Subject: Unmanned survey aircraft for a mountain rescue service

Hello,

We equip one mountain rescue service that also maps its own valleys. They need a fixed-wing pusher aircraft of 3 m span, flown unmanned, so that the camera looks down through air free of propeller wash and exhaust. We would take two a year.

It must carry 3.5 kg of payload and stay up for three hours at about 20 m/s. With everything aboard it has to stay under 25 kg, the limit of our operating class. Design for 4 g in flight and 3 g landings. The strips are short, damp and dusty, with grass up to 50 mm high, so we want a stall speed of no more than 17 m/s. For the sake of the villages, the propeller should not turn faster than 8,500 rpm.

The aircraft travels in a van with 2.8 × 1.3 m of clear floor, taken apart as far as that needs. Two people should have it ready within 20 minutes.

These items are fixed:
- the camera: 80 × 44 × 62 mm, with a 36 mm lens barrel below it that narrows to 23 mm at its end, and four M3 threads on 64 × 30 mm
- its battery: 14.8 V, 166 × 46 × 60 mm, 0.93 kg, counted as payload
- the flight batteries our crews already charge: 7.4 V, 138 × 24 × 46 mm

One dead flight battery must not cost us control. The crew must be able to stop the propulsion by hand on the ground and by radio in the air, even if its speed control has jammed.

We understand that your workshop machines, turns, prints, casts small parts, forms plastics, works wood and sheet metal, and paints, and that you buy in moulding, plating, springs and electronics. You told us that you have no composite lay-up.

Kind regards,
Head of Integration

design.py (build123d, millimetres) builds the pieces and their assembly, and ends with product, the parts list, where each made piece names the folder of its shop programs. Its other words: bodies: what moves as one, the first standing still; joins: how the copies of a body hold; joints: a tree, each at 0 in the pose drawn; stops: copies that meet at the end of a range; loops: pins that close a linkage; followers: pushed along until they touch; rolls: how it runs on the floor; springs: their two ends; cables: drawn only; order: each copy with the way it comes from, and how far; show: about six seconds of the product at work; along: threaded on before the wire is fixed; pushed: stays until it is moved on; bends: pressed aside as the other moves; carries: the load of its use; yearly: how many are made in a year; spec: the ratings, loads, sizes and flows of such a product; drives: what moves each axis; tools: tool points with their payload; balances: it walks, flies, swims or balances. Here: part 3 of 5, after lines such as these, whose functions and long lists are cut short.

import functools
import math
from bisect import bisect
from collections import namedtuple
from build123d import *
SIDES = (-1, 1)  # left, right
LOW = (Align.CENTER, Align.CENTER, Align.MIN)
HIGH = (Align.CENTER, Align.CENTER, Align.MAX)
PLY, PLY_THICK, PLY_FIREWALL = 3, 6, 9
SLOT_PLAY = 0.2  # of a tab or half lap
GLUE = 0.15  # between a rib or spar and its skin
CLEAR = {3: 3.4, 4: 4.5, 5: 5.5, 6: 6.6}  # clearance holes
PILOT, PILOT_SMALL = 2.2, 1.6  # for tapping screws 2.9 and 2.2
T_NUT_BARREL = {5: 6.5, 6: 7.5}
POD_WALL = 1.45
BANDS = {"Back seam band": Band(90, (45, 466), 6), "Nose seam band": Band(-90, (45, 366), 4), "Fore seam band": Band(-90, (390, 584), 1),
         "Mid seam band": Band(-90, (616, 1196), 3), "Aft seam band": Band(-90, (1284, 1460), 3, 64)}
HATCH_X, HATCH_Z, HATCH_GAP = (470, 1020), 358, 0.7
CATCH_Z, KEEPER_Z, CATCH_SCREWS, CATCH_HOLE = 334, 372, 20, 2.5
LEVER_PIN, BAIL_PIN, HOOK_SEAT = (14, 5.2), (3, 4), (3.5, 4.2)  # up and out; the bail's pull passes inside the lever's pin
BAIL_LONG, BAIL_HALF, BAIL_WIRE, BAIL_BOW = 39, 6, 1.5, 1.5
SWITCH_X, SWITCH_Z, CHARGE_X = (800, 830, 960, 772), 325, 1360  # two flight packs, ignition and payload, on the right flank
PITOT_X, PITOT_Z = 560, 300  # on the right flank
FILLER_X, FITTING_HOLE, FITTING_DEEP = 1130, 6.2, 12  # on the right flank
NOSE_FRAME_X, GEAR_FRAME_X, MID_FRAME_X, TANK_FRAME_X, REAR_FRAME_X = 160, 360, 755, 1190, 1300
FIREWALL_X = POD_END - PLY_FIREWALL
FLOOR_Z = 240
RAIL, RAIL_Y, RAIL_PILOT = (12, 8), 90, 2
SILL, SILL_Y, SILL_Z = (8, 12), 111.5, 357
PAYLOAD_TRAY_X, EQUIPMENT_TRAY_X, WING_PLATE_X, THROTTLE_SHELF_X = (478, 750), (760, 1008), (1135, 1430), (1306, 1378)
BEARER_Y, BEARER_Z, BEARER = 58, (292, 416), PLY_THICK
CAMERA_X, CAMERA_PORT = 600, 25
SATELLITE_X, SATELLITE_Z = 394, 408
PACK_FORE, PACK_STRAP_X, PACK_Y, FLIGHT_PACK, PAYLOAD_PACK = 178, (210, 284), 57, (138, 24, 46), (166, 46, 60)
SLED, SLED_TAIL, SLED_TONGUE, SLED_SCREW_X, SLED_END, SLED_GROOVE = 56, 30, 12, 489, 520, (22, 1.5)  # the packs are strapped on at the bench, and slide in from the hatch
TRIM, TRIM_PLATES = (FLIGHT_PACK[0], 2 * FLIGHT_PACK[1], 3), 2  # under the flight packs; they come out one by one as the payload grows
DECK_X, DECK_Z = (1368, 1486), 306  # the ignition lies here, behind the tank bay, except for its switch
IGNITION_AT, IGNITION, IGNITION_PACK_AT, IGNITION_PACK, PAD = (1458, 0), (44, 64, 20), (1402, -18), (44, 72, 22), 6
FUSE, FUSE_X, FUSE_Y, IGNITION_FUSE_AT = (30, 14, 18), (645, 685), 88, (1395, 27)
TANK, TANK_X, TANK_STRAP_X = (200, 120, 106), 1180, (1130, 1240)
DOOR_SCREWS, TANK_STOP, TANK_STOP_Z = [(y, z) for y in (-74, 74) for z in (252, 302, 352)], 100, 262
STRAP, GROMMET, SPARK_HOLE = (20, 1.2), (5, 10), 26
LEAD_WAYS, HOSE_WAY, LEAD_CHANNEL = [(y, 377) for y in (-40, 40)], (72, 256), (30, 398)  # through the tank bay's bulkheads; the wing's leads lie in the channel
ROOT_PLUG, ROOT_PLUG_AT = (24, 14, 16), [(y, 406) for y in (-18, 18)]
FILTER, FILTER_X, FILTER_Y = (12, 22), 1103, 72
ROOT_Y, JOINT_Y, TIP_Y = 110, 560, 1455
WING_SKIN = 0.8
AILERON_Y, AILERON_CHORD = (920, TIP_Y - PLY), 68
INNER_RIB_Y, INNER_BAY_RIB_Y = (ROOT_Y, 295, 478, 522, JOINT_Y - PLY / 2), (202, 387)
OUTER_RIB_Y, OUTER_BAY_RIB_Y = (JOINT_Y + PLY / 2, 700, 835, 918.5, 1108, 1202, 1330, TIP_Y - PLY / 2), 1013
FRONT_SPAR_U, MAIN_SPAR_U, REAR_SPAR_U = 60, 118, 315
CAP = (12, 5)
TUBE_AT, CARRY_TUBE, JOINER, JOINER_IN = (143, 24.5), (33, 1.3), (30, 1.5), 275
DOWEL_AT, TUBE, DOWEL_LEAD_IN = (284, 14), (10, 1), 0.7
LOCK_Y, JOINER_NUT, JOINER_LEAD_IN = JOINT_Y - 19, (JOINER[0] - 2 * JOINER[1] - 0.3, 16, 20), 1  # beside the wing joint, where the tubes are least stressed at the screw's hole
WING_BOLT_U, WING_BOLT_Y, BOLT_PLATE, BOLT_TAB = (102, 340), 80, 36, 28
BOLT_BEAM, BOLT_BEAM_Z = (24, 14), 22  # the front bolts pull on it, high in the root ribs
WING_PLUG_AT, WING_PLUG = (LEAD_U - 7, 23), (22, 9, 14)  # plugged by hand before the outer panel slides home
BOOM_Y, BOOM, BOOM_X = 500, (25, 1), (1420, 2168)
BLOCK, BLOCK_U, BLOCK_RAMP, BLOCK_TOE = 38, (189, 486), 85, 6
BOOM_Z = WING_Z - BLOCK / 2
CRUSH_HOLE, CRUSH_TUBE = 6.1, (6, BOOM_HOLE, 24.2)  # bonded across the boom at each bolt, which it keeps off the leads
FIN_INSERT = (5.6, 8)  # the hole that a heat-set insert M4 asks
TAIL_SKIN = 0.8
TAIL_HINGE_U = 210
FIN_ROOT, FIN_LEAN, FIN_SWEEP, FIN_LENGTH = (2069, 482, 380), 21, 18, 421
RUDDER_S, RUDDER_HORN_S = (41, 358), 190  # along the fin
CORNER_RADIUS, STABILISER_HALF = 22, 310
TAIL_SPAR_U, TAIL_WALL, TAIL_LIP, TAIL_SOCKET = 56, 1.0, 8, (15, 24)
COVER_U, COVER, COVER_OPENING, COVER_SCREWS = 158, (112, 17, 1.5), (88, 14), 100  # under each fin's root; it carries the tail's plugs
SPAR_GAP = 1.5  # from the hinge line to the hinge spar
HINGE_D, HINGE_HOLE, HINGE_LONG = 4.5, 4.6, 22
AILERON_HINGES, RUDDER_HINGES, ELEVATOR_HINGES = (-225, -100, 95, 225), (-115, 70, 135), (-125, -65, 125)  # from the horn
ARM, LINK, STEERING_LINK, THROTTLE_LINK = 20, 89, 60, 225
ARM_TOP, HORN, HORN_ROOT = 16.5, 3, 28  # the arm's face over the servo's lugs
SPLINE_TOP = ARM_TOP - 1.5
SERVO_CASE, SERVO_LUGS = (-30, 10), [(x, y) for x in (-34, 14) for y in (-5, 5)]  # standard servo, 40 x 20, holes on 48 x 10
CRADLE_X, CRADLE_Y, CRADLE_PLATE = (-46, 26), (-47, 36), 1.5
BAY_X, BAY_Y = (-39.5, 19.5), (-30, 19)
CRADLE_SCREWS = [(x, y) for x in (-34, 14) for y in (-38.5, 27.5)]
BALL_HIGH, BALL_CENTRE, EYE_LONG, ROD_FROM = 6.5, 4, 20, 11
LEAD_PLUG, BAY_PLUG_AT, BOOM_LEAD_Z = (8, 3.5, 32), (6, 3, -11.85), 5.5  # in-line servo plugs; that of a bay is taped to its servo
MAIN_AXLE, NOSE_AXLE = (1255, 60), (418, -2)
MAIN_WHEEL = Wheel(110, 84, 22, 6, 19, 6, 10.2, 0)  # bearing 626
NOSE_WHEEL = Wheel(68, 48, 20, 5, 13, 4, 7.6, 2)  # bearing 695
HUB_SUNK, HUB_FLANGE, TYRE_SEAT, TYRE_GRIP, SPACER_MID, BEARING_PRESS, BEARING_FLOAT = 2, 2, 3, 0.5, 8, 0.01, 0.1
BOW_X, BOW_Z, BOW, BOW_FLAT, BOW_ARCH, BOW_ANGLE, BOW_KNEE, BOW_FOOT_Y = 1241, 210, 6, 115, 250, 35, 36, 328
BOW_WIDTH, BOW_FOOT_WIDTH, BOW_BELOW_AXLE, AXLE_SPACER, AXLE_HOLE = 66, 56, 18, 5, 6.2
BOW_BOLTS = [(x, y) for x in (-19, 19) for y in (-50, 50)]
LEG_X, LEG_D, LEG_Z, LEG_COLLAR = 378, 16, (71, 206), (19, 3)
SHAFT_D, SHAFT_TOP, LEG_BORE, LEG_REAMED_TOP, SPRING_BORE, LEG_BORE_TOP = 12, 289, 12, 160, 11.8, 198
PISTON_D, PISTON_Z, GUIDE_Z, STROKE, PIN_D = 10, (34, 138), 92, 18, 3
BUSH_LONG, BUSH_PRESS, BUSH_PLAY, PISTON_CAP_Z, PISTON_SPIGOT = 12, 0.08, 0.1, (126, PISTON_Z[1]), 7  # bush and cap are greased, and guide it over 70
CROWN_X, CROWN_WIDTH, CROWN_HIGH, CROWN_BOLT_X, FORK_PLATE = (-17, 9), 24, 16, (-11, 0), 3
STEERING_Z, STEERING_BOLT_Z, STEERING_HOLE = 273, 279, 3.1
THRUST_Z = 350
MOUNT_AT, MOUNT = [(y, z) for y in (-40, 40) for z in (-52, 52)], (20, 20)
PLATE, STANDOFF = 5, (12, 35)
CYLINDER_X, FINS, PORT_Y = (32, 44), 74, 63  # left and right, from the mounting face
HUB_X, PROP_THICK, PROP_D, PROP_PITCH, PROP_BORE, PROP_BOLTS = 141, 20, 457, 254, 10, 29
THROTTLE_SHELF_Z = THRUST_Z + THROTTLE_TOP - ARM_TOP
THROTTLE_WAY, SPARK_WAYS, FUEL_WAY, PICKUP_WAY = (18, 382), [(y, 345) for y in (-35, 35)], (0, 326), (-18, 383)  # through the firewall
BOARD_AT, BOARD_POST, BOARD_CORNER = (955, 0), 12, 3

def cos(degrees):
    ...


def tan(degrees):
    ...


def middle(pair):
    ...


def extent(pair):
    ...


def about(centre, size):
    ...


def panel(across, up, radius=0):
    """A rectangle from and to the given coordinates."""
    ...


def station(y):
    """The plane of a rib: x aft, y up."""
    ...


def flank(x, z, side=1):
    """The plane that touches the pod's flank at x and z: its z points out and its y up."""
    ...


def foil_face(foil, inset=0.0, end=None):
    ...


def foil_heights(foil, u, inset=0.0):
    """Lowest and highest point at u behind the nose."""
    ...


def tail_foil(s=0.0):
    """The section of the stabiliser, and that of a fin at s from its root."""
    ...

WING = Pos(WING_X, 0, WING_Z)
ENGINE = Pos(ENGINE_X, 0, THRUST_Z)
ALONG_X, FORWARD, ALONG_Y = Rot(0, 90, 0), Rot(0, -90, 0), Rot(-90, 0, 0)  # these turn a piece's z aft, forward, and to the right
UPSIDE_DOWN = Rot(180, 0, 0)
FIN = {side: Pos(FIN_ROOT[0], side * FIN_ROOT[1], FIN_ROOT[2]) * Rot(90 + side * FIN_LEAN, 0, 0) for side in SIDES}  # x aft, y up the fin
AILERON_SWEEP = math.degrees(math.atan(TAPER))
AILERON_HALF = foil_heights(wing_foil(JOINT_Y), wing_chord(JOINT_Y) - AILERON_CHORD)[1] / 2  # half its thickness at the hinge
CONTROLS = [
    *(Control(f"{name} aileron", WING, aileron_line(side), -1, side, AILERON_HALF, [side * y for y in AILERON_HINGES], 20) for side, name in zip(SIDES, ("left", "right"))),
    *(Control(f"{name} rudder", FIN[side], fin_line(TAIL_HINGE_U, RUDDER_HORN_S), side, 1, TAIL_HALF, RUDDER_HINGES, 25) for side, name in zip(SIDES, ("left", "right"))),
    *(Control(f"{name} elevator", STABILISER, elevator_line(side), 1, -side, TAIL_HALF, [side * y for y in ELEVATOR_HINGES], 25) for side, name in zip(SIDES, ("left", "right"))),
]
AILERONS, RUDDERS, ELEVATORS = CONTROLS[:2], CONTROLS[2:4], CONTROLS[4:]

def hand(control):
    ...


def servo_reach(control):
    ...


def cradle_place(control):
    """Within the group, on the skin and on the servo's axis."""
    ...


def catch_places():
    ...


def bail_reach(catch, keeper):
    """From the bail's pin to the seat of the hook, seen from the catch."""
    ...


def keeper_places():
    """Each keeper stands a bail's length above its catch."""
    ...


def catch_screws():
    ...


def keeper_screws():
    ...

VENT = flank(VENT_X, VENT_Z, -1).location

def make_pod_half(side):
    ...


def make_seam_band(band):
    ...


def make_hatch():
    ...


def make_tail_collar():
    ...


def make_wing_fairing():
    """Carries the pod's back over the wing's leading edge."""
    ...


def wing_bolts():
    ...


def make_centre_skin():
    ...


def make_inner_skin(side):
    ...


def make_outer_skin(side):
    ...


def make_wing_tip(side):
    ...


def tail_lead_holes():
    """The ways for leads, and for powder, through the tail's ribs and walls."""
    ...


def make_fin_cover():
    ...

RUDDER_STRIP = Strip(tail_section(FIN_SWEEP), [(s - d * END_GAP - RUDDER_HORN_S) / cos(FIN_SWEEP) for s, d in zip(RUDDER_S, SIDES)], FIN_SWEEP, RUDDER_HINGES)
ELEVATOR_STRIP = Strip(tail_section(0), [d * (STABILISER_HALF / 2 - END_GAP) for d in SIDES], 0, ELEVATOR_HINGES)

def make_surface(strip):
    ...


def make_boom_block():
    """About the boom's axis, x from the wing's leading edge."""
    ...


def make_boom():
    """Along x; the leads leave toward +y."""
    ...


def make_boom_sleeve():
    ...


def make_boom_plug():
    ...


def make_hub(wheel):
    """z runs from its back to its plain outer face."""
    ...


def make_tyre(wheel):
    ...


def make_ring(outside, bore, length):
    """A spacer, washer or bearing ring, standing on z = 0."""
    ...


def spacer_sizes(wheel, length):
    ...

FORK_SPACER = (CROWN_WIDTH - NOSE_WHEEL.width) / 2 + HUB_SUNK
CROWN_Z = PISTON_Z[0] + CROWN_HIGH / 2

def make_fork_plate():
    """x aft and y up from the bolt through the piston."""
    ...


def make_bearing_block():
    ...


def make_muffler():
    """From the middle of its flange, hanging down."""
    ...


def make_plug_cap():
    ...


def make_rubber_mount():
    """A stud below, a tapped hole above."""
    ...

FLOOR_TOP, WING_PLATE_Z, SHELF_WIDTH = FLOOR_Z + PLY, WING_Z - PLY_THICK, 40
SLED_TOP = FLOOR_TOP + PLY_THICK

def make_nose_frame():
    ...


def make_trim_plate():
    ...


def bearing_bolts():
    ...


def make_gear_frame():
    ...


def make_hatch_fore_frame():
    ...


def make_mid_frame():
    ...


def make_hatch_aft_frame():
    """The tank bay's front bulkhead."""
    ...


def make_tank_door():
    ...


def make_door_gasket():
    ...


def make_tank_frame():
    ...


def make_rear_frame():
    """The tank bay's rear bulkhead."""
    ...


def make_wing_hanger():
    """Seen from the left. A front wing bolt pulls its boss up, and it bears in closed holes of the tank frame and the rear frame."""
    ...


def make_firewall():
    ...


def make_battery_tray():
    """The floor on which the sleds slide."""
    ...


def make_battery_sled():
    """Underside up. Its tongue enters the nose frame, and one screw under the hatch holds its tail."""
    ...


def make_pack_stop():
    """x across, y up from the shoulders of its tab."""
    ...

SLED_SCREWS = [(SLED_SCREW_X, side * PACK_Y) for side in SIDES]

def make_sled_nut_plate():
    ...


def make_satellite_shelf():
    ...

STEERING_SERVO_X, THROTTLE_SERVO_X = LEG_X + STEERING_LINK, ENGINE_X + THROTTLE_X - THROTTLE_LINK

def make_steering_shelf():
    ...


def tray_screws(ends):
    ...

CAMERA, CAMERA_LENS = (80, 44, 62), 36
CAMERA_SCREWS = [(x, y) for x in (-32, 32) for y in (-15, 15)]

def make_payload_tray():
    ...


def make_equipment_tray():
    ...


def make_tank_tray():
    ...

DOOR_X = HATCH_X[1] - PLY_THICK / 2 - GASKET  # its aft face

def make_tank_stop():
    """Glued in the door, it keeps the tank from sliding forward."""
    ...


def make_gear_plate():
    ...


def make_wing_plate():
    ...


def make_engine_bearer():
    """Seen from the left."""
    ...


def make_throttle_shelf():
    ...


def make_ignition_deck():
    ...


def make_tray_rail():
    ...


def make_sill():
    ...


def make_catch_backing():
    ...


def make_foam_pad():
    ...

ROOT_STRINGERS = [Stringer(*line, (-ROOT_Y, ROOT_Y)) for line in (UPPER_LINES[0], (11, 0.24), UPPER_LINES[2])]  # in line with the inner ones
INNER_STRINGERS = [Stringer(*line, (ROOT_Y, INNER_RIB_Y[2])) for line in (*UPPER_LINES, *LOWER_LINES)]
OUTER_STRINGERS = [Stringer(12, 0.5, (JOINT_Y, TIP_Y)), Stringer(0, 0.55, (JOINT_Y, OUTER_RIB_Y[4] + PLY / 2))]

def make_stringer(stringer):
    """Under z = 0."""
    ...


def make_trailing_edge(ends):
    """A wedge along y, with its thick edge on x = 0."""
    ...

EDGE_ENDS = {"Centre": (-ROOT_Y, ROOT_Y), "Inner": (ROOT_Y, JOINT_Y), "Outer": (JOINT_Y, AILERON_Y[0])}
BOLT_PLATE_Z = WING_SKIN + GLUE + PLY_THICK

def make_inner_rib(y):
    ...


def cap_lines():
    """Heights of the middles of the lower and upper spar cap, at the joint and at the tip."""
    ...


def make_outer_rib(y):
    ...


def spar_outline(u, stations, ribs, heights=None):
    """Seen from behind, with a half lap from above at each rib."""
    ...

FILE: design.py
def make_front_spar():
    with BuildPart() as spar:
        extrude(spar_outline(FRONT_SPAR_U, (JOINT_Y + 0.01, *OUTER_RIB_Y[1:-1], TIP_Y), (*OUTER_RIB_Y, OUTER_BAY_RIB_Y)), amount=PLY / 2, both=True)
    return spar.part


def make_spar_web():
    heights = [(low + CAP[1] / 2, high - CAP[1] / 2) for low, high in zip(*cap_lines())]
    with BuildPart() as web:
        extrude(spar_outline(MAIN_SPAR_U, (JOINT_Y, TIP_Y), (*OUTER_RIB_Y, OUTER_BAY_RIB_Y), heights), amount=PLY / 2, both=True)
    return web.part


CAP_LONG = TIP_Y - JOINT_Y - 1


def make_spar_cap():
    with BuildPart() as cap:
        Box(CAP[0], CAP_LONG, CAP[1])
    return cap.part


def cap_place(side, line):
    return Pos(MAIN_SPAR_U, side * middle((JOINT_Y, TIP_Y)), middle(line)) * Rot(side * math.degrees(math.atan2(extent(line), TIP_Y - JOINT_Y)), 0, 0)


def make_aileron_spar():
    """x outboard from the horn, y up from the hinge line."""
    skew = (SPAR_GAP + PLY_THICK / 2) * tan(AILERON_SWEEP)
    along = lambda y: (y - middle(AILERON_Y)) / cos(AILERON_SWEEP) + skew
    with BuildPart() as spar:
        with BuildSketch():
            add(panel((along(JOINT_Y + 0.5), along(AILERON_Y[1] - 0.45)), (WING_SKIN + GLUE - AILERON_HALF, AILERON_HALF - WING_SKIN + GLUE)))
            for y in OUTER_RIB_Y[:4]:
                add(panel(about(along(y), PLY + 1.2), (-0.04, 20)), mode=Mode.SUBTRACT)
            with Locations(*[(y, 0) for y in AILERON_HINGES]):
                Circle(HINGE_HOLE / 2, mode=Mode.SUBTRACT)
        extrude(amount=PLY_THICK / 2, both=True)
    return spar.part


def make_tube(section, length):
    """Along y, from y = 0."""
    with BuildPart() as tube:
        with BuildSketch(station(0)):
            Circle(section[0] / 2)
            Circle(section[0] / 2 - section[1], mode=Mode.SUBTRACT)
        extrude(amount=-length)
    return tube.part


def make_carry_through():
    with BuildPart() as tube:
        add(make_tube(CARRY_TUBE, 2 * JOINT_Y))
        with Locations(*[(0, JOINT_Y + side * LOCK_Y) for side in SIDES]):
            Cylinder(CLEAR[4] / 2, CARRY_TUBE[0], align=HIGH, mode=Mode.SUBTRACT)
    return tube.part


JOINER_Y, DOWEL_Y = (JOINT_Y - JOINER_IN, JOINT_Y + JOINER_IN + PLY / 2), (BOOM_Y + BLOCK / 2 + 0.5, OUTER_RIB_Y[1] + PLY / 2)


def make_wing_joiner():
    with BuildPart() as joiner:
        add(make_tube(JOINER, extent(JOINER_Y)))
        chamfer(joiner.edges().filter_by(GeomType.CIRCLE).group_by(Axis.Y)[0].sort_by(SortBy.RADIUS)[-1], JOINER_LEAD_IN)
        with Locations((0, LOCK_Y - JOINER_Y[0])):
            Cylinder(CLEAR[4] / 2, JOINER[0], align=HIGH, mode=Mode.SUBTRACT)
    return joiner.part


def make_wing_dowel():
    with BuildPart() as dowel:
        add(make_tube(TUBE, extent(DOWEL_Y)))
        chamfer(dowel.edges().filter_by(GeomType.CIRCLE).group_by(Axis.Y)[0].sort_by(SortBy.RADIUS)[-1], DOWEL_LEAD_IN)
    return dowel.part


def make_joiner_nut():
    """A ring bonded in the joiner, beside the wing joint.

    The joiner screw clocks the nut, and then the joiner in its ribs, while their glue sets.
    """
    outside, bore, length = JOINER_NUT
    with BuildPart() as nut:
        with BuildSketch(Plane.XZ):
            Polygon((bore / 2, 0), (outside / 2, 0),
                    (outside / 2, length - 0.5), (outside / 2 - 0.5, length), (bore / 2, length), align=None)
        revolve(axis=Axis.Z)
        with Locations(Pos(0, 0, length / 2) * ALONG_Y):
            Cylinder(2, outside, align=LOW, mode=Mode.SUBTRACT)  # M4
    return nut.part


def make_bolt_beam():
    with BuildPart() as beam:
        Box(BOLT_BEAM[0], 2 * ROOT_Y + PLY_THICK, BOLT_BEAM[1], align=LOW)
        with GridLocations(0, 2 * WING_BOLT_Y, 1, 2):
            Hole(CLEAR[6] / 2)
    return beam.part


def make_bolt_post():
    """Takes a front bolt's clamp from the beam down to the skin."""
    with BuildPart() as post:
        Box(BOLT_BEAM[0], BOLT_BEAM[0], math.floor(BOLT_BEAM_Z - WING_SKIN), align=HIGH)
        Hole(CLEAR[6] / 2)
    return post.part


def make_bolt_plate(tabs):
    """For the rear bolts. With tabs it hooks into the root ribs; without, it packs the room down to the skin."""
    with BuildPart() as plate:
        with BuildSketch():
            Rectangle(BOLT_PLATE, 2 * ROOT_Y - PLY_THICK)
            if tabs:
                Rectangle(BOLT_TAB, 2 * ROOT_Y + PLY_THICK)
            SlotOverall(120, 16, rotation=90, mode=Mode.SUBTRACT)
            with GridLocations(0, 2 * WING_BOLT_Y, 1, 2):
                Circle(CLEAR[6] / 2, mode=Mode.SUBTRACT)
        extrude(amount=PLY_THICK)
    return plate.part


# ---------------------------------------------------------------- Inside of the tail

TAIL_SPAR_FACE = SPAR_GAP + PLY_THICK
SERVO_RIBS = [y - (ARM_TOP - HORN / 2) + d * PLY / 2 for y, d in zip(CRADLE_Y, SIDES)]  # from the horn, along the servo's axis
FIN_SPAR_LONG, STABILISER_SPAR_LONG = math.floor(extent(RUDDER_S) / cos(FIN_SWEEP)) - 5, 2 * STABILISER_HALF - 5


def make_tail_rib(sweep):
    """Square to the hinge line, from which x is measured."""
    with BuildPart() as rib:
        with BuildSketch():
            with Locations((-TAIL_HINGE_U, 0)):
                add(foil_face(tail_foil(), TAIL_SKIN + GLUE, TAIL_HINGE_U - TAIL_SPAR_FACE / cos(sweep)))
                add(tail_lead_holes(), mode=Mode.SUBTRACT)
            if sweep:
                scale(by=(cos(sweep), 1, 1), about=(0, 0, 0))
            with Locations(((TAIL_SPAR_U - TAIL_HINGE_U) * cos(sweep), 0)):
                Circle((TUBE[0] + SLOT_PLAY) / 2, mode=Mode.SUBTRACT)
        extrude(amount=PLY / 2, both=True)
    return rib.part


def make_tail_hinge_spar(ends, hinges):
    half = foil_heights(tail_foil(), TAIL_HINGE_U - SPAR_GAP, TAIL_SKIN + GLUE)[1]
    with BuildPart() as spar:
        with BuildSketch():
            add(panel(ends, (-half, half)))
            with Locations(*[(y, 0) for y in hinges]):
                Circle(HINGE_HOLE / 2, mode=Mode.SUBTRACT)
        extrude(amount=PLY_THICK / 2, both=True)
    return spar.part


def make_fin_hinge_spar():
    return make_tail_hinge_spar([(s - d * 1.1 - RUDDER_HORN_S) / cos(FIN_SWEEP) - (SPAR_GAP + PLY_THICK / 2) * tan(FIN_SWEEP) for s, d in zip(RUDDER_S, SIDES)], RUDDER_HINGES)


def make_stabiliser_hinge_spar():
    return make_tail_hinge_spar(about(0, 2 * STABILISER_HALF - 0.1), [side * (STABILISER_HALF / 2 + y) for side in SIDES for y in ELEVATOR_HINGES])


# ---------------------------------------------------------------- Servo mounts and linkages

def make_servo_frame(outline):
    """Glued between two ribs under the skin."""
    with BuildPart() as frame:
        with BuildSketch():
            Polygon(*outline, align=None)
            add(panel(BAY_X, BAY_Y, 1), mode=Mode.SUBTRACT)
        extrude(amount=PLY_THICK / 2, both=True)
        with Locations(*CRADLE_SCREWS):
            Hole(PILOT / 2)
    return frame.part


def make_tail_servo_frame():
    return make_servo_frame([(CRADLE_X[0], CRADLE_Y[0]), (CRADLE_X[1], CRADLE_Y[0]), (CRADLE_X[1], CRADLE_Y[1]), (CRADLE_X[0], CRADLE_Y[1])])


def make_wing_servo_frame():
    centre = (cradle_place(AILERONS[1]) * Pos(0, 0, -WING_SKIN - GLUE - PLY_THICK / 2)).position.Y
    faces = (OUTER_RIB_Y[4] + PLY / 2 + 0.06, OUTER_RIB_Y[5] - PLY / 2 - 0.06)
    corner = lambda i, j: (CRADLE_X[i], (faces[j] - centre) / cos(AILERON_SWEEP) - CRADLE_X[i] * tan(AILERON_SWEEP))
    return make_servo_frame([corner(0, 0), corner(1, 0), corner(1, 1), corner(0, 1)])


def make_servo_cradle(hand):
    """Holds a servo on its side, half sunk in the skin."""
    fore, aft = SERVO_CASE[0] - 0.3, SERVO_CASE[1] + 0.3
    with BuildPart() as cradle:
        with BuildSketch():
            add(panel(CRADLE_X, CRADLE_Y, 5))
            add(panel((fore, aft), (-27.5, 18)), mode=Mode.SUBTRACT)
            add(panel((fore - 7.2, aft + 7.2), (0, 6)), mode=Mode.SUBTRACT)
            with Locations(*CRADLE_SCREWS):
                Circle(CLEAR[3] / 2, mode=Mode.SUBTRACT)
        extrude(amount=CRADLE_PLATE)
        for ends in ((fore - 8, fore), (aft, aft + 8)):  # posts for the lugs
            extrude(panel(ends, (-9, 0)), amount=9, both=True)
        with Locations(*[Pos(x, 0, z) * ALONG_Y for x, z in SERVO_LUGS]):
            Cylinder(1.15, 20, mode=Mode.SUBTRACT)
        if hand < 0:
            mirror(about=Plane.XZ, mode=Mode.REPLACE)
    return cradle.part


def make_horn():
    """x aft and y out from the hinge line; its root shows on the far face."""
    with BuildPart() as horn:
        with BuildSketch():
            Polygon((1.5, 0), (7.5, -10.5), (HORN_ROOT, -8.5), (HORN_ROOT, 8.5), (3, ARM + 4), (-3, ARM - 4), (4.5, 9), (4.5, 5), align=None)
            with Locations((0, ARM)):
                Circle(5)
                Circle(1.5, mode=Mode.SUBTRACT)  # M3
        extrude(amount=HORN / 2, both=True)
    return horn.part


def make_servo_case():
    """z along the output, from the underside of the lugs."""
    with BuildPart() as case:
        extrude(Plane.XY.offset(-27) * panel(SERVO_CASE, (-10, 10), 2), amount=35)
        extrude(panel((SERVO_CASE[0] - 7, SERVO_CASE[1] + 7), (-9, 9), 2), amount=2.5)
        with Locations((0, 0, 8)):
            Cylinder(7.5, 3, align=LOW)
        with Locations((0, 0, 3)):
            Cylinder(3.05, 10, align=LOW, mode=Mode.SUBTRACT)
        with Locations(*SERVO_LUGS):
            Hole(1.6)
    return case.part


def servo_arm_outline():
    with BuildSketch(Plane.XY.offset(ARM_TOP), mode=Mode.PRIVATE) as outline:
        SlotCenterPoint((0, ARM / 2), (0, ARM), 8)
        with Locations((0, ARM)):
            Circle(1.5, mode=Mode.SUBTRACT)
    return outline.sketch


def make_servo_output():
    """Splined shaft and its screw, with an aluminium arm, tapped M3."""
    with BuildPart() as output:
        with Locations((0, 0, 3.1)):
            Cylinder(3, ARM_TOP - 3.1, align=LOW)
        with Locations((0, 0, ARM_TOP)):
            Cylinder(2.7, 1.2, align=LOW)
            Cylinder(6, ARM_TOP - 11.3, align=HIGH)
        extrude(servo_arm_outline(), amount=-3.5)
    return output.part


def make_servo_shaft():
    """The steering servo's bare spline, tapped M3."""
    with BuildPart() as shaft:
        with Locations((0, 0, SPLINE_TOP)):
            Cylinder(3, SPLINE_TOP - 3.1, align=HIGH)
            Hole(1.5, 9)
    return shaft.part


def make_servo_saver():
    """An arm whose cam and ring spring give way to a side blow on the wheel; these stay undrawn."""
    with BuildPart() as saver:
        with Locations((0, 0, ARM_TOP)):
            Cylinder(9.5, ARM_TOP - 11.3, align=HIGH)
        extrude(servo_arm_outline(), amount=-3.5)
        with Locations((0, 0, SPLINE_TOP)):
            Cylinder(3, SPLINE_TOP, align=HIGH, mode=Mode.SUBTRACT)
        Hole(1.6)
    return saver.part


def make_link_ball():
    with BuildPart() as ball:
        Cylinder(2.3, BALL_HIGH, align=LOW)
        with Locations((0, 0, BALL_CENTRE)):
            Sphere(3.3)
        Box(10, 10, BALL_HIGH, align=LOW, mode=Mode.INTERSECT)
        Hole(1.53)
    return ball.part


def make_link_eye():
    """The rod screws in from +x."""
    with BuildPart() as eye, Locations((0, 0, BALL_CENTRE)):
        Cylinder(5, 3.4)
        with Locations(Pos(EYE_LONG, 0, 0) * ALONG_X):
            Cylinder(2.8, EYE_LONG - 4.2, align=HIGH)
            Cylinder(1.5, EYE_LONG - ROD_FROM + 2, align=HIGH, mode=Mode.SUBTRACT)
        Sphere(3.35, mode=Mode.SUBTRACT)
    return eye.part


def make_hinge_half(fork):
    """A pinned hinge point, turning about y: the fork's shank points to -x, the tongue's to +x."""
    way, radius = (-1 if fork else 1), HINGE_D / 2
    with BuildPart() as half:
        Sphere(radius)
        with Locations(Rot(0, way * 90, 0)):
            Cylinder(radius - 0.5, 3, align=LOW)
        if fork:
            Box(2 * radius + 0.4, 1.6, 10, mode=Mode.SUBTRACT)
        else:
            Box(10, 1.4, 10, mode=Mode.INTERSECT)
        with Locations(Rot(0, way * 90, 0) * Pos(0, 0, 2.6)):
            Cylinder(radius, HINGE_LONG - 2.6, align=LOW)
        with Locations(ALONG_Y):
            Cylinder(0.75 if fork else 0.8, 3, mode=Mode.ADD if fork else Mode.SUBTRACT)
    return half.part


# ---------------------------------------------------------------- Bought units and standard parts

def make_case(size, radius=3):
    """A battery, or a unit in its case, standing on z = 0."""
    with BuildPart() as case:
        Box(*size, align=LOW)
        fillet(case.edges().filter_by(Axis.Z), radius)
    return case.part


def make_camera():
    with BuildPart() as camera:
        add(make_case(CAMERA, 5))
        Cylinder(CAMERA_LENS / 2, 36, align=HIGH)
        Cylinder(CAMERA_PORT / 2 - 1, 49, align=HIGH)
        with Locations(*CAMERA_SCREWS):
            Cylinder(1.5, 9, align=LOW, mode=Mode.SUBTRACT)
    return camera.part


def make_satellite_receiver():
    with BuildPart() as puck:
        Cylinder(25, 15, align=LOW)
        fillet(puck.edges().sort_by(Axis.Z)[-1], 5)
    return puck.part


TANK_PORTS = {"feed": (0, -5), "vent": (-6, 5), "filler": (6, 5)}  # across and up from the stopper's middle
TANK_NECK, TANK_TUBE, TANK_CORNER, TANK_WALL = 12, 12, 14, 1.2


def make_tank():
    """Blow-moulded, with its stopper and three tubes at the front; inside, the vent rises to the roof and the filler dips to the floor."""
    length, _, high = TANK
    with BuildPart() as tank:
        Box(*TANK, align=LOW)
        fillet(tank.edges(), TANK_CORNER)
        add(offset(amount=-TANK_WALL, mode=Mode.PRIVATE), mode=Mode.SUBTRACT)
        with Locations(Pos(-length / 2, 0, high / 2) * Rot(0, -90, 0)):
            with Locations((0, 0, -1)):
                Cylinder(15, TANK_NECK + 1, align=LOW)
            with Locations(*[(up, across, TANK_NECK / 2) for across, up in TANK_PORTS.values()]):
                Cylinder(2, TANK_NECK + 2 * TANK_TUBE)
                Cylinder(1.4, TANK_NECK + 2 * TANK_TUBE, mode=Mode.SUBTRACT)
        for name, mouth in (("vent", high - 4), ("filler", 4)):
            start = Vector(TANK_TUBE - length / 2, TANK_PORTS[name][0], high / 2 + TANK_PORTS[name][1])
            with BuildLine() as bend:
                FilletPolyline(start, start + (16, 0, 0), (start.X + 16, start.Y, mouth), radius=12)
            with BuildSketch(Plane(start, z_dir=(1, 0, 0))):
                Circle(2)
                Circle(1.4, mode=Mode.SUBTRACT)
            sweep(path=bend.line)
    return tank.part


def make_hose_fitting(d, length):
    """A filter or a weighted pickup, along x, with a barb at each end."""
    with BuildPart() as fitting, Locations(ALONG_X):
        Cylinder(d / 2, length)
        Cylinder(2, length + 16)
        Cylinder(1.2, length + 16, mode=Mode.SUBTRACT)
    return fitting.part


def make_strap(width, high, under, radius):
    """A hook-and-loop strap round something that stands on z = 0, and round the plate under it."""
    with BuildPart() as strap:
        with BuildSketch(Plane.YZ):
            for grow, mode in ((STRAP[1], Mode.ADD), (0, Mode.SUBTRACT)):
                outline = panel(about(0, width + 2 * grow), (-under - grow, high + grow))
                add(outline.fillet_2d(radius + grow, outline.vertices().group_by(Axis.Y)[-1]) if radius else outline, mode=mode)
        extrude(amount=STRAP[0] / 2, both=True)
    return strap.part


def catch_ears():
    with BuildSketch(mode=Mode.PRIVATE) as ears:
        SlotCenterToCenter(CATCH_SCREWS, 8)
        with GridLocations(CATCH_SCREWS, 0, 2, 1):
            Circle(1.2, mode=Mode.SUBTRACT)
    return ears.sketch


CATCH_PIVOT, BAIL_PIVOT = (Pos(0, *pin) * FORWARD for pin in (LEVER_PIN, BAIL_PIN))


def make_catch():
    """The base of a toggle catch."""
    with BuildPart() as catch:
        extrude(catch_ears(), amount=1)
        extrude(panel((-4.5, 4.5), (-10, LEVER_PIN[0] + 3), 2), amount=1)
        extrude(panel((-1.5, 1.5), about(LEVER_PIN[0], 5)), amount=LEVER_PIN[1] + 2.2)
        with Locations(CATCH_PIVOT):
            Cylinder(1, 9)
    return catch.part


def make_catch_lever():
    """Shut 8 degrees past centre, where the bail's pull holds its heel on the base."""
    with BuildPart() as lever:
        extrude(Plane.XY.offset(LEVER_PIN[1]) * panel((-4.5, 4.5), (-13, LEVER_PIN[0])), amount=2.5, both=True)
        extrude(Plane.XY.offset(1) * panel((-4.5, 4.5), (-9, -5)), amount=2)
        with Locations(CATCH_PIVOT):
            Cylinder(2.5, 9)
            Cylinder(1.05, 9, mode=Mode.SUBTRACT)
            Box(10, 9, 3.2, mode=Mode.SUBTRACT)
        with Locations(BAIL_PIVOT):
            Cylinder(BAIL_WIRE / 2 + 0.05, 9, mode=Mode.SUBTRACT)
    return lever.part


def make_catch_bail():
    """A loop of spring wire, from its pin along y; its bowed sides stretch as the lever goes over centre."""
    right = [(BAIL_HALF, 0), (BAIL_HALF + BAIL_BOW, BAIL_LONG / 2), (BAIL_HALF, BAIL_LONG)]
    with BuildPart() as bail:
        with BuildLine() as loop:
            FilletPolyline(*right, *[(-x, y) for x, y in right[::-1]], radius=1.2, close=True)
        with BuildSketch(Plane.YZ):
            Circle(BAIL_WIRE / 2)
        sweep(path=loop.line)
    return bail.part


def bail_places():
    reaches = [bail_reach(catch, keeper) for catch, keeper in zip(catch_places(), keeper_places())]
    return [catch * Pos(0, *BAIL_PIN) * Rot(math.degrees(math.atan2(reach.Z, reach.Y)), 0, 0) for catch, reach in zip(catch_places(), reaches)]

def make_keeper():
    """A hook, and above it a ramp that lifts the loosened bail clear."""
    seat, lip = HOOK_SEAT[0] - BAIL_WIRE / 2 - 0.03, HOOK_SEAT[1] + BAIL_WIRE / 2 + 0.15
    with BuildPart() as keeper:
        extrude(catch_ears(), amount=1)
        with BuildSketch(Plane.YZ):
            throat = [(seat - 0.3, 1.2), (seat - 0.3, 3), (seat, HOOK_SEAT[1])]
            Polygon((-1, 0), (12, 0), (12, 8.8), (11, 8.8), (4.8, 1.2), *throat, (seat, lip), (seat + 1.3, lip), (seat + 1.3, lip + 1.1), (-1, lip + 1.1), align=None)
        extrude(amount=2, both=True)
    return keeper.part


SWITCH_DEEP, SWITCH_BUSH, SWITCH_SEAT = 15, 8, POD_WALL + 0.05


def make_toggle_switch():
    """z = 0 bears on the inside of the wall."""
    with BuildPart() as switch:
        Box(13, 8, SWITCH_DEEP - 5, align=HIGH)
        Box(10, 0.8, SWITCH_DEEP, align=HIGH)  # solder tags
        Cylinder(3, SWITCH_BUSH, align=LOW)
        Cylinder(1.5, SWITCH_BUSH + 10, align=LOW)
    return switch.part


def make_charge_socket():
    """z = 0 bears on the inside of the wall."""
    with BuildPart() as socket:
        Cylinder(5, SWITCH_DEEP, align=HIGH)
        Cylinder(3, SWITCH_BUSH - 3, align=LOW)
        Cylinder(1.8, SWITCH_BUSH, align=LOW, mode=Mode.SUBTRACT)
    return socket.part


def make_root_plug(socket):
    """Half of a sealed, keyed and locking connector; z runs back from its mating face."""
    with BuildPart() as half:
        Box(*ROOT_PLUG, align=LOW)
        if socket:
            Box(ROOT_PLUG[0] + 5, ROOT_PLUG[1] + 5, 2, align=LOW)
        with GridLocations(4.5, 3.5, 3, 3):
            Cylinder(0.55, 6, align=LOW, mode=Mode.SUBTRACT) if socket else Cylinder(0.5, 5, align=HIGH)
    return half.part


def make_wing_plug(socket):
    """Half of a keyed connector; z runs back from its mating face."""
    with BuildPart() as half:
        Box(*WING_PLUG, align=LOW)
        if socket:
            with Locations((0, 0, PLY)):
                Box(WING_PLUG[0] + 4, WING_PLUG[1], 1.5, align=LOW)
        with Locations(*[(x, 0) for x in (-7, -3, 7)]):
            Cylinder(0.8, 6, align=LOW, mode=Mode.SUBTRACT) if socket else Cylinder(0.75, 5, align=HIGH)
    return half.part


def make_lead_plug():
    """A mated pair; the lead runs along z."""
    with BuildPart() as plug:
        Box(*LEAD_PLUG, align=LOW)
        chamfer(plug.edges().filter_by(Axis.Z).group_by(Axis.Y)[-1], 0.8)
    return plug.part


def make_grommet(wall, lip=1.5, hole=GROMMET[1]):
    """In a wall that stands on z = 0; the lip under it is pushed through the hole."""
    with BuildPart() as grommet:
        with BuildSketch(Plane.XZ):
            add(panel((GROMMET[0] / 2, hole / 2 + lip), (-1.5, wall + 1.5), 0.6))
            add(panel((hole / 2 - 1, hole / 2 + 1.5), (wall, wall + 1.5), 0.6))
            add(panel((hole / 2, hole), (0, wall)), mode=Mode.SUBTRACT)
        revolve(axis=Axis.Z)
    return grommet.part


def make_cable_tie(d, under):
    """Round a body that lies along x on z = 0, and round the plate under it."""
    with BuildPart() as tie:
        with BuildSketch(Plane.YZ):
            for grow, mode in ((1, Mode.ADD), (0, Mode.SUBTRACT)):
                add(panel(about(0, d + 2 * grow), (-under - grow, d / 2)), mode=mode)
                with Locations((0, d / 2)):
                    Circle(d / 2 + grow, mode=mode)
        extrude(amount=1.8, both=True)
    return tie.part


def make_pitot():
    """z out of the flank; the mouth points to +x, and a barb of 3 takes the hose."""
    with BuildPart() as pitot:
        with BuildLine() as stem:
            FilletPolyline((0, 0, -3), (0, 0, 32), (70, 0, 32), radius=10)
        with BuildSketch(Plane.XY.offset(-3)):
            Circle(3)
            Circle(1, mode=Mode.SUBTRACT)
        sweep(path=stem.line)
        add(make_ring(14, 4, 2))
        with Locations((0, 0, -FITTING_DEEP)):
            add(make_ring(3, 2, FITTING_DEEP - 3))
    return pitot.part


def make_filler():
    """A plugged fuel dot in the flank, with a barb of 4 like the tank's."""
    with BuildPart() as filler:
        Cylinder(7, 2, align=LOW)
        Cylinder(4, 5, align=LOW)
        Cylinder(3, 4, align=HIGH)
        Cylinder(2, FITTING_DEEP, align=HIGH)
        Cylinder(1.4, FITTING_DEEP, align=HIGH, mode=Mode.SUBTRACT)
    return filler.part


CAP_HEADS = {3: (5.5, 2.5), 4: (7, 3), 5: (8.5, 4), 6: (10, 5)}  # ISO 4762: head, key
NUTS = {3: (5.5, 2.4, 4), 4: (7, 3.2, 5), 5: (8, 4.7, 6.2), 6: (10, 5.2, 7)}  # ISO 10511: across flats, hexagon, overall
THIN_NUTS = {3: (5.5, 1.5), 6: (10, 3)}  # ISO 4035
WASHERS = {4: (9, 4.3, 0.8), 6: (12, 6.4, 1.6)}  # ISO 7089


@functools.cache
def make_cap_screw(d, length):
    head, key = CAP_HEADS[d]
    with BuildPart() as screw:
        Cylinder(head / 2, d, align=LOW)
        Cylinder(d / 2, length, align=HIGH)
        with BuildSketch(Plane.XY.offset(d)):
            RegularPolygon(key / 2, 6, major_radius=False)
        extrude(amount=-0.55 * d, mode=Mode.SUBTRACT)
    return screw.part


@functools.cache
def make_tapping_screw(d, length):
    head, high = 1.9 * d, 0.83 * d
    with BuildPart() as screw:
        with BuildSketch(Plane.XZ):
            Polygon((0, -length), (0.1 * d, -length), (d / 2, 0.8 * d - length), (d / 2, 0), (head / 2, 0), (head / 2, 0.57 * high), (0.33 * head, high), (0, high), align=None)
        revolve(axis=Axis.Z)
        with BuildSketch(Plane.XY.offset(high)):
            Rectangle(d, 0.22 * d)
            Rectangle(0.22 * d, d)
        extrude(amount=-0.55 * high, mode=Mode.SUBTRACT)
    return screw.part


@functools.cache
def make_locknut(d):
    flats, hexagon, overall = NUTS[d]
    with BuildPart() as nut:
        with BuildSketch():
            RegularPolygon(flats / 2, 6, major_radius=False)
        extrude(amount=hexagon)
        Cylinder(0.45 * flats, overall, align=LOW)
        Hole(d / 2)
    return nut.part


def make_thin_nut(d):
    flats, high = THIN_NUTS[d]
    with BuildPart() as nut:
        with BuildSketch():
            RegularPolygon(flats / 2, 6, major_radius=False)
        extrude(amount=high)
        Hole(d / 2)
    return nut.part


def make_t_nut(d):
    """Its flange lies on z = 0 and its barrel goes down into the wood."""
    with BuildPart() as nut:
        Cylinder(1.5 * d, 1.2, align=LOW)
        Cylinder(T_NUT_BARREL[d] / 2, 5.5, align=HIGH)
        Hole(d / 2)
    return nut.part


def make_insert():
    with BuildPart() as insert:
        Cylinder(FIN_INSERT[0] / 2, FIN_INSERT[1], align=HIGH)
        Hole(2)
    return insert.part


def make_rod(d, length):
    with BuildPart() as rod:
        Cylinder(d / 2, length, align=HIGH)
    return rod.part


def make_pin(length):
    with BuildPart() as pin:
        Cylinder(PIN_D / 2, length, align=LOW)
        chamfer(pin.edges().filter_by(GeomType.CIRCLE), 0.3)
    return pin.part


STANDOFF_CORE, STANDOFF_THREAD = 4.2, 14


def make_engine_standoff():
    with BuildPart() as standoff:
        add(make_ring(STANDOFF[0], STANDOFF_CORE, STANDOFF[1]))
        for z, align in ((0, LOW), (STANDOFF[1], HIGH)):
            with Locations((0, 0, z)):
                Cylinder(2.5, STANDOFF_THREAD, align=align, mode=Mode.SUBTRACT)  # M5
    return standoff.part


SPRING_WIRE, SPRING_OUTER, SPRING_FREE, SPRING_COILS = 2, 11.4, 62.5, 16  # 30 N extended and 250 N closed
SPRING_FITTED = LEG_BORE_TOP - PISTON_CAP_Z[1]


def make_nose_spring():
    return make_ring(SPRING_OUTER, SPRING_OUTER - 2 * SPRING_WIRE, SPRING_FITTED)


# ---------------------------------------------------------------- Where the copies stand

def across(x):
    """A frame's place."""
    return Plane.YZ.offset(x).location


def level(z, x=0, y=0):
    return Pos(x, y, z)


def outboard(side):
    """Turns a piece's z to that side."""
    return Rot(-90 * side, 0, 0)


def spanwise(side):
    """Turns a piece's y to that side."""
    return Rot(0, 0, 90 - 90 * side)


# A servo: its place, the side of its arm, the driven axis seen from its shaft, the body on that axis
Servo = namedtuple("Servo", "name place end reach body throw")
SERVOS = [
    *(Servo(c.name, c.group * cradle_place(c) * outboard(hand(c)), -hand(c), (servo_reach(c), hand(c) * c.skin), c.name, c.throw) for c in CONTROLS),
    Servo("throttle", level(THROTTLE_SHELF_Z, THROTTLE_SERVO_X), 1, (THROTTLE_LINK, 0), "throttle", 37.5),
    Servo("steering", level(STEERING_Z, STEERING_SERVO_X), 1, (-STEERING_LINK, 0), "nose leg", 28),
]
Link = namedtuple("Link", "name servo near far length")


def link(servo):
    length = math.hypot(*servo.reach)
    near = servo.place * Pos(0, servo.end * ARM, ARM_TOP) * Rot(0, 0, math.degrees(math.atan2(servo.reach[1], servo.reach[0])))
    return Link(f"{servo.name} pushrod", servo, near, near * Pos(length, 0, 0) * Rot(0, 0, 180), length)


LINKS = [link(servo) for servo in SERVOS]
LINK_ENDS = [place for each in LINKS for place in (each.near, each.far)]
HINGES = [(c, c.group * c.line * Pos(0, y, 0)) for c in CONTROLS for y in c.hinges]
CRADLES = {side: [c for c in CONTROLS if hand(c) == side] for side in SIDES}


def rod_place(each):
    return each.near * Pos(each.length - ROD_FROM, 0, BALL_CENTRE) * ALONG_X


def servo_frame_place(control, skin):
    return control.group * cradle_place(control) * Pos(0, 0, -skin - GLUE - PLY_THICK / 2) * (Pos() if hand(control) > 0 else UPSIDE_DOWN)


def hinge_spar_place(control, side=1):
    return control.group * control.line * Pos(-SPAR_GAP - PLY_THICK / 2, 0, 0) * Plane((0, 0, 0), x_dir=(0, side, 0), z_dir=(side, 0, 0)).location


def tail_rib_places(controls, along=SERVO_RIBS):
    return [c.group * c.line * station(c.way * y).location for c in controls for y in along]


def wing_ribs(y):
    return [WING * station(side * y).location for side in SIDES]


def wing_joint(side):
    return WING * Pos(WING_PLUG_AT[0], side * JOINT_Y, WING_PLUG_AT[1])


def outer_spars(u):
    return [WING * Pos(u, 0, 0) * spanwise(side) * across(0) for side in SIDES]


def boom_place(side):
    return Pos(0, side * BOOM_Y, BOOM_Z) * (Pos() if side < 0 else UPSIDE_DOWN)


def on_booms(xs, out):
    """z points outboard, that far from the boom's axis."""
    return [Pos(x, side * (BOOM_Y + out), BOOM_Z) * outboard(side) for side in SIDES for x in xs]


MAIN_AXLES = [Pos(MAIN_AXLE[0], side * (BOW_FOOT_Y + AXLE_SPACER), MAIN_AXLE[1]) * outboard(side) for side in SIDES]  # at the hubs' backs
NOSE_HUB = Pos(NOSE_AXLE[0], NOSE_WHEEL.width / 2, NOSE_AXLE[1]) * outboard(-1)
FORK_HALF = CROWN_WIDTH / 2 + FORK_PLATE
FORK_BOLTS = [(LEG_X + x, CROWN_Z) for x in CROWN_BOLT_X]
PROPELLER = ENGINE * Pos(HUB_X, 0, 0) * ALONG_X
MUFFLERS = [ENGINE * Pos(x, side * PORT_Y, -FINS / 2) for side, x in zip(SIDES, CYLINDER_X)]
PLUG_CAPS = [ENGINE * Pos(x, side * 104, 0) * outboard(side) for side, x in zip(SIDES, CYLINDER_X)]
TANK_PLACE = level(FLOOR_TOP, TANK_X)
FILTER_AT, PICKUP_AT = (FILTER_X, FILTER_Y, FLOOR_TOP + FILTER[0] / 2), (TANK_X + 70, 0, FLOOR_TOP + TANK_WALL + 6)
BOARD_Z = FLOOR_TOP + BOARD_POST
FUSES = [level(FLOOR_TOP, FUSE_X[0], -FUSE_Y), level(DECK_Z, *IGNITION_FUSE_AT), *(level(FLOOR_TOP, x, FUSE_Y) for x in FUSE_X)]  # payload, ignition and the two flight packs
FLIGHT_PACK_X, FLIGHT_PACK_Z = PACK_FORE + FLIGHT_PACK[0] / 2, SLED_TOP + TRIM_PLATES * TRIM[2]
FIN_COVERS = [FIN[side] * Pos(COVER_U, 0, 0) * station(0).location for side in SIDES]  # z points down
FIN_PLUGS = {(side, w): FIN[side] * Pos(COVER_U - LEAD_PLUG[2] / 2, LEAD_PLUG[0] / 2 + 0.1, 3 * w) * ALONG_X * Rot(0, 0, 90) for side in SIDES for w in SIDES}
WING_BOLT_SEATS = [WING * level(z, u, side * WING_BOLT_Y) for u, z in zip(WING_BOLT_U, (BOLT_BEAM_Z + BOLT_BEAM[1], BOLT_PLATE_Z + PLY_THICK)) for side in SIDES]
ROOT_FACES = [Pos(HATCH_X[1] + PLY_THICK / 2 + 2, y, z) for y, z in ROOT_PLUG_AT]

# Strip aerials: each receiver has one upright on the hatch's fore frame, and one lengthwise on an upper longeron
AERIAL, TELEMETRY_AERIAL = (42, 8, 1), (96, 12, 1)
AERIALS = [place for side in SIDES for place in (Pos(HATCH_X[0] + PLY_THICK / 2, side * 106, 310) * ALONG_X, Pos(620, side * (SILL_Y - SILL[0] / 2), SILL_Z) * outboard(-side))]
TELEMETRY_AERIAL_AT = Pos(MID_FRAME_X + PLY / 2, -108, 299) * ALONG_X


def in_bay(control, x, y, z=BAY_PLUG_AT[2]):
    """Under a servo's cradle; y runs along the servo's shaft."""
    return control.group * cradle_place(control) * Pos(x, hand(control) * y, z)


def bay_plug_place(control):
    return in_bay(control, *BAY_PLUG_AT) * FORWARD * Rot(0, 0, 90)


def bearing_places(hub, wheel):
    return [hub * Pos(0, 0, wheel.sunk + k * (wheel.bearing_width + SPACER_MID)) for k in (0, 1)]


def on_engine_axis(x, pattern, turn=ALONG_X):
    return [Pos(x, y, THRUST_Z + z) * turn for y, z in pattern]


# Units in cases: size, x, y, the height of their seat, grams; the two of a pair stand side by side
Unit = namedtuple("Unit", "size x y z grams")
UNITS = {
    "Payload computer": Unit((70, 90, 28), 705, 0, FLOOR_TOP, 230),
    "Airspeed sensor": Unit((26, 16, 10), 605, 86, FLOOR_TOP, 8),
    "Autopilot": Unit((82, 50, 16), 830, 0, FLOOR_TOP + PAD, 75),
    "Receiver": Unit((40, 24, 12), 788, 60, FLOOR_TOP, 15),
    "Telemetry radio": Unit((48, 26, 11), 845, 50, FLOOR_TOP, 24),
    "Autopilot regulator": Unit((36, 20, 10), 915, 72, FLOOR_TOP, 20),
    "Servo regulator": Unit((46, 24, 12), 980, 60, FLOOR_TOP, 30),
    "Ignition cut-off": Unit((40, 18, 10), 1400, 45, DECK_Z, 15),
    "Ignition battery": Unit(IGNITION_PACK, *IGNITION_PACK_AT, DECK_Z + PAD, 145),
    "Ignition module": Unit(IGNITION, *IGNITION_AT, DECK_Z + PAD, 130),
}


def unit_place(name, side=0):
    unit = UNITS[name]
    return Pos(unit.x, unit.y + side * (unit.size[1] / 2 + 1), unit.z)


def unit_copy(name, side=0):
    return unit_place(name, side) * make_case(UNITS[name].size)


if __name__ == "__main__":
    pad, backing, catch, catch_lever, keeper = make_foam_pad(), make_catch_backing(), make_catch(), make_catch_lever(), make_keeper()
    grommet, lock_nut, wing_socket, wing_plug = make_grommet(PLY_FIREWALL), make_thin_nut(3), make_wing_plug(True), make_wing_plug(False)
    rail, sill, bearer, switch, switch_nut = make_tray_rail(), make_sill(), make_engine_bearer(), make_toggle_switch(), make_thin_nut(6)
    t_nut, mount_nut, washer_4, washer_6 = make_t_nut(6), make_t_nut(5), make_ring(*WASHERS[4]), make_ring(*WASHERS[6])
    tapping, small_tapping = make_tapping_screw(2.9, 9.5), make_tapping_screw(2.2, 9.5)
    inner_ribs, outer_ribs = [make_inner_rib(y) for y in INNER_RIB_Y], [make_outer_rib(y) for y in OUTER_RIB_Y]
    bolt_post, front_spar, web, cap = make_bolt_post(), make_front_spar(), make_spar_web(), make_spar_cap()
    aileron_spar, joiner, dowel = make_aileron_spar(), make_wing_joiner(), make_wing_dowel()
    block, boom, sleeve, plug, insert = make_boom_block(), make_boom(), make_boom_sleeve(), make_boom_plug(), make_insert()
    fin_rib, stabiliser_rib, fin_spar, fin_hinge_spar = make_tail_rib(FIN_SWEEP), make_tail_rib(0), make_tube(TUBE, FIN_SPAR_LONG), make_fin_hinge_spar()
    rudder, elevator, horn, fork, tongue = make_surface(RUDDER_STRIP), make_surface(ELEVATOR_STRIP), make_horn(), make_hinge_half(True), make_hinge_half(False)
    wing_frame, tail_frame, cradles = make_wing_servo_frame(), make_tail_servo_frame(), {side: make_servo_cradle(side) for side in SIDES}
    servo_case, servo_arm, ball, eye, pushrod = make_servo_case(), make_servo_output(), make_link_ball(), make_link_eye(), make_rod(3, LINK - 2 * ROD_FROM)
    bearing_block, fork_plate = make_bearing_block(), make_fork_plate()
    main_hub, main_tyre = make_hub(MAIN_WHEEL), make_tyre(MAIN_WHEEL)
    outer_race = {w: make_ring(w.bearing, w.inner_ring + 0.2, w.bearing_width) for w in (MAIN_WHEEL, NOSE_WHEEL)}
    inner_race = {w: make_ring(w.inner_ring, w.axle, w.bearing_width) for w in (MAIN_WHEEL, NOSE_WHEEL)}
    main_spacer, axle_spacer = (make_ring(*spacer_sizes(MAIN_WHEEL, length)) for length in (SPACER_MID, AXLE_SPACER))
    nose_spacer, fork_spacer = (make_ring(*spacer_sizes(NOSE_WHEEL, length)) for length in (SPACER_MID, FORK_SPACER))
    mount, standoff, muffler, plug_cap, post = make_rubber_mount(), make_engine_standoff(), make_muffler(), make_plug_cap(), make_ring(6, 3, BOARD_POST)
    flight_pack, tank_strap = make_case(FLIGHT_PACK), make_strap(TANK[1], TANK[2], PLY, TANK_CORNER)
    under_sled = PLY_THICK - SLED_GROOVE[1]
    payload_strap, flight_strap = make_strap(*PAYLOAD_PACK[1:], under_sled, 0), make_strap(2 * FLIGHT_PACK[1], FLIGHT_PACK_Z - SLED_TOP + FLIGHT_PACK[2], under_sled, 0)
    trim_plate, joiner_nut, lead_plug, fuse = make_trim_plate(), make_joiner_nut(), make_lead_plug(), make_case(FUSE)
    sled, pack_stop, hanger, aerial, bail = make_battery_sled(), make_pack_stop(), make_wing_hanger(), make_case(AERIAL, 1), make_catch_bail()
    spark_grommet, bulkhead_grommet = make_grommet(PLY_FIREWALL, hole=SPARK_HOLE), make_grommet(PLY_THICK, 0.8)
    root_socket, root_plug, crush_tube, fin_cover = make_root_plug(True), make_root_plug(False), make_ring(*CRUSH_TUBE), make_fin_cover()
    bay_ribs, outer_bay_rib = [make_inner_rib(y) for y in INNER_BAY_RIB_Y], make_outer_rib(OUTER_BAY_RIB_Y)
    root_stringer, inner_stringer, upper_stringer, lower_stringer = (make_stringer(each) for each in (ROOT_STRINGERS[0], INNER_STRINGERS[0], *OUTER_STRINGERS))
    edges = {name: make_trailing_edge(ends) for name, ends in EDGE_ENDS.items()}

    assembly = Compound(children=[
        across(GEAR_FRAME_X) * make_gear_frame(),  # Nose gear frame-1
        across(NOSE_FRAME_X) * make_nose_frame(),  # Nose frame-1
        across(HATCH_X[0]) * make_hatch_fore_frame(),  # Hatch fore frame-1
        across(MID_FRAME_X) * make_mid_frame(),  # Mid frame-1
        across(HATCH_X[1]) * make_hatch_aft_frame(),  # Hatch aft frame-1
        across(TANK_FRAME_X) * make_tank_frame(),  # Tank frame-1
        across(REAR_FRAME_X) * make_rear_frame(),  # Rear frame-1
        across(FIREWALL_X + PLY_FIREWALL / 2) * make_firewall(),  # Firewall-1
        *[level(FLOOR_Z, 0, side * RAIL_Y) * rail for side in SIDES],  # Lower longeron
        *[level(SILL_Z, 0, side * SILL_Y) * sill for side in SIDES],  # Upper longeron
        level(FLOOR_Z) * make_battery_tray(),  # Battery tray-1
        level(FLOOR_Z) * make_payload_tray(),  # Payload tray-1
        level(FLOOR_Z) * make_equipment_tray(),  # Equipment tray-1
        level(FLOOR_Z) * make_tank_tray(),  # Tank tray-1
        level(FLOOR_Z - PLY_THICK) * make_sled_nut_plate(),  # Sled nut plate-1
        level(SATELLITE_Z - PLY_THICK) * make_satellite_shelf(),  # Satellite shelf-1
        across(DOOR_X) * make_door_gasket(),  # Door gasket-1
        across(DOOR_X - PLY) * make_tank_door(),  # Tank door-1
        level(TANK_STOP_Z) * make_tank_stop(),  # Tank stop-1
        *[Pos(DOOR_X - PLY, *at) * FORWARD * tapping for at in DOOR_SCREWS],  # Door screw
        *[level(FLOOR_TOP, *at) * tapping for ends in (PAYLOAD_TRAY_X, EQUIPMENT_TRAY_X) for at in tray_screws(ends)],  # Tray screw
        level(STEERING_Z - PLY_THICK) * make_steering_shelf(),  # Steering shelf-1
        level(BOW_Z) * make_gear_plate(),  # Main gear plate-1
        level(WING_PLATE_Z) * make_wing_plate(),  # Wing plate-1
        *[station(side * BEARER_Y).location * bearer for side in SIDES],  # Engine bearer
        level(THROTTLE_SHELF_Z - PLY_THICK) * make_throttle_shelf(),  # Throttle shelf-1
        level(DECK_Z - PLY_THICK) * make_ignition_deck(),  # Ignition deck-1
        *[station(side * WING_BOLT_Y).location * hanger for side in SIDES],  # Wing hanger
        *[level(BOW_Z + PLY_FIREWALL, BOW_X + x, y) * t_nut for x, y in BOW_BOLTS],  # T-nut
        *[WING * level(-PLY_THICK, *at) * UPSIDE_DOWN * t_nut for at in wing_bolts()[2:]],  # T-nut
        *[place * mount_nut for place in on_engine_axis(FIREWALL_X, MOUNT_AT, FORWARD)],  # Small T-nut
        *[Pos(GEAR_FRAME_X - PLY_THICK / 2, *at) * FORWARD * mount_nut for at in bearing_bolts()],  # Small T-nut
        *[level(FLOOR_Z - PLY_THICK, *at) * UPSIDE_DOWN * mount_nut for at in SLED_SCREWS],  # Small T-nut
        *[Pos(FIREWALL_X, *at) * ALONG_X * grommet for at in (FUEL_WAY, PICKUP_WAY)],  # Firewall grommet
        *[Pos(FIREWALL_X, *at) * ALONG_X * spark_grommet for at in SPARK_WAYS],  # Spark lead grommet
        *[Pos(HATCH_X[1] - PLY_THICK / 2, *at) * ALONG_X * bulkhead_grommet for at in LEAD_WAYS],  # Bulkhead grommet
        *[Pos(REAR_FRAME_X - PLY_THICK / 2, *at) * ALONG_X * bulkhead_grommet for at in (*LEAD_WAYS, HOSE_WAY)],  # Bulkhead grommet
        *[place * FORWARD * Rot(0, 0, 90) * root_socket for place in ROOT_FACES],  # Root socket
        *[place * ALONG_X * Rot(0, 0, 90) * root_plug for place in ROOT_FACES],  # Root plug

        make_pod_half(-1),  # Left pod half-1
        make_pod_half(1),  # Right pod half-1
        make_tail_collar(),  # Pod collar-1
        make_seam_band(BANDS["Back seam band"]),  # Back seam band-1
        make_seam_band(BANDS["Nose seam band"]),  # Nose seam band-1
        make_seam_band(BANDS["Fore seam band"]),  # Fore seam band-1
        make_seam_band(BANDS["Mid seam band"]),  # Mid seam band-1
        make_seam_band(BANDS["Aft seam band"]),  # Aft seam band-1
        make_hatch(),  # Hatch-1
        *[place * catch for place in catch_places()],  # Hatch catch
        *[place * catch_lever for place in catch_places()],  # Catch lever
        *[place * bail for place in bail_places()],  # Catch bail
        *[place * keeper for place in keeper_places()],  # Hatch keeper
        *[place * Pos(0, 0, -POD_WALL - 0.15 - PLY_THICK) * backing for place in (*catch_places(), *keeper_places())],  # Catch backing
        *[place * Pos(0, 0, 1) * small_tapping for place in (*catch_screws(), *keeper_screws())],  # Catch screw
        *[flank(x, SWITCH_Z).location * level(-SWITCH_SEAT) * switch for x in SWITCH_X],  # Toggle switch
        *[flank(x, SWITCH_Z).location * switch_nut for x in (*SWITCH_X, CHARGE_X)],  # Switch nut
        flank(CHARGE_X, SWITCH_Z).location * level(-SWITCH_SEAT) * make_charge_socket(),  # Charge socket-1
        flank(PITOT_X, PITOT_Z).location * make_pitot(),  # Pitot tube-1
        flank(FILLER_X, SWITCH_Z).location * make_filler(),  # Fuel filler-1
        VENT * level(-POD_WALL) * make_grommet(POD_WALL, 0.4),  # Vent grommet-1

        WING * make_centre_skin(),  # Centre wing skin-1
        WING * make_inner_skin(-1),  # Left inner wing skin-1
        WING * make_inner_skin(1),  # Right inner wing skin-1
        WING * make_outer_skin(-1),  # Left outer wing skin-1
        WING * make_outer_skin(1),  # Right outer wing skin-1
        WING * make_wing_tip(-1),  # Left wing tip-1
        WING * make_wing_tip(1),  # Right wing tip-1
        make_wing_fairing(),  # Wing fairing-1
        *[place * inner_ribs[0] for place in wing_ribs(INNER_RIB_Y[0])],  # Centre rib A
        *[place * inner_ribs[1] for place in wing_ribs(INNER_RIB_Y[1])],  # Centre rib B
        *[place * inner_ribs[2] for place in wing_ribs(INNER_RIB_Y[2])],  # Centre rib C
        *[place * inner_ribs[3] for place in wing_ribs(INNER_RIB_Y[3])],  # Centre rib D
        *[place * inner_ribs[4] for place in wing_ribs(INNER_RIB_Y[4])],  # Centre rib E
        *[place * outer_ribs[0] for place in wing_ribs(OUTER_RIB_Y[0])],  # Outer rib A
        *[place * outer_ribs[1] for place in wing_ribs(OUTER_RIB_Y[1])],  # Outer rib B
        *[place * outer_ribs[2] for place in wing_ribs(OUTER_RIB_Y[2])],  # Outer rib C
        *[place * outer_ribs[3] for place in wing_ribs(OUTER_RIB_Y[3])],  # Outer rib D
        *[place * outer_ribs[4] for place in wing_ribs(OUTER_RIB_Y[4])],  # Outer rib E
        *[place * outer_ribs[5] for place in wing_ribs(OUTER_RIB_Y[5])],  # Outer rib F
        *[place * outer_ribs[6] for place in wing_ribs(OUTER_RIB_Y[6])],  # Outer rib G
        *[place * outer_ribs[7] for place in wing_ribs(OUTER_RIB_Y[7])],  # Outer rib H
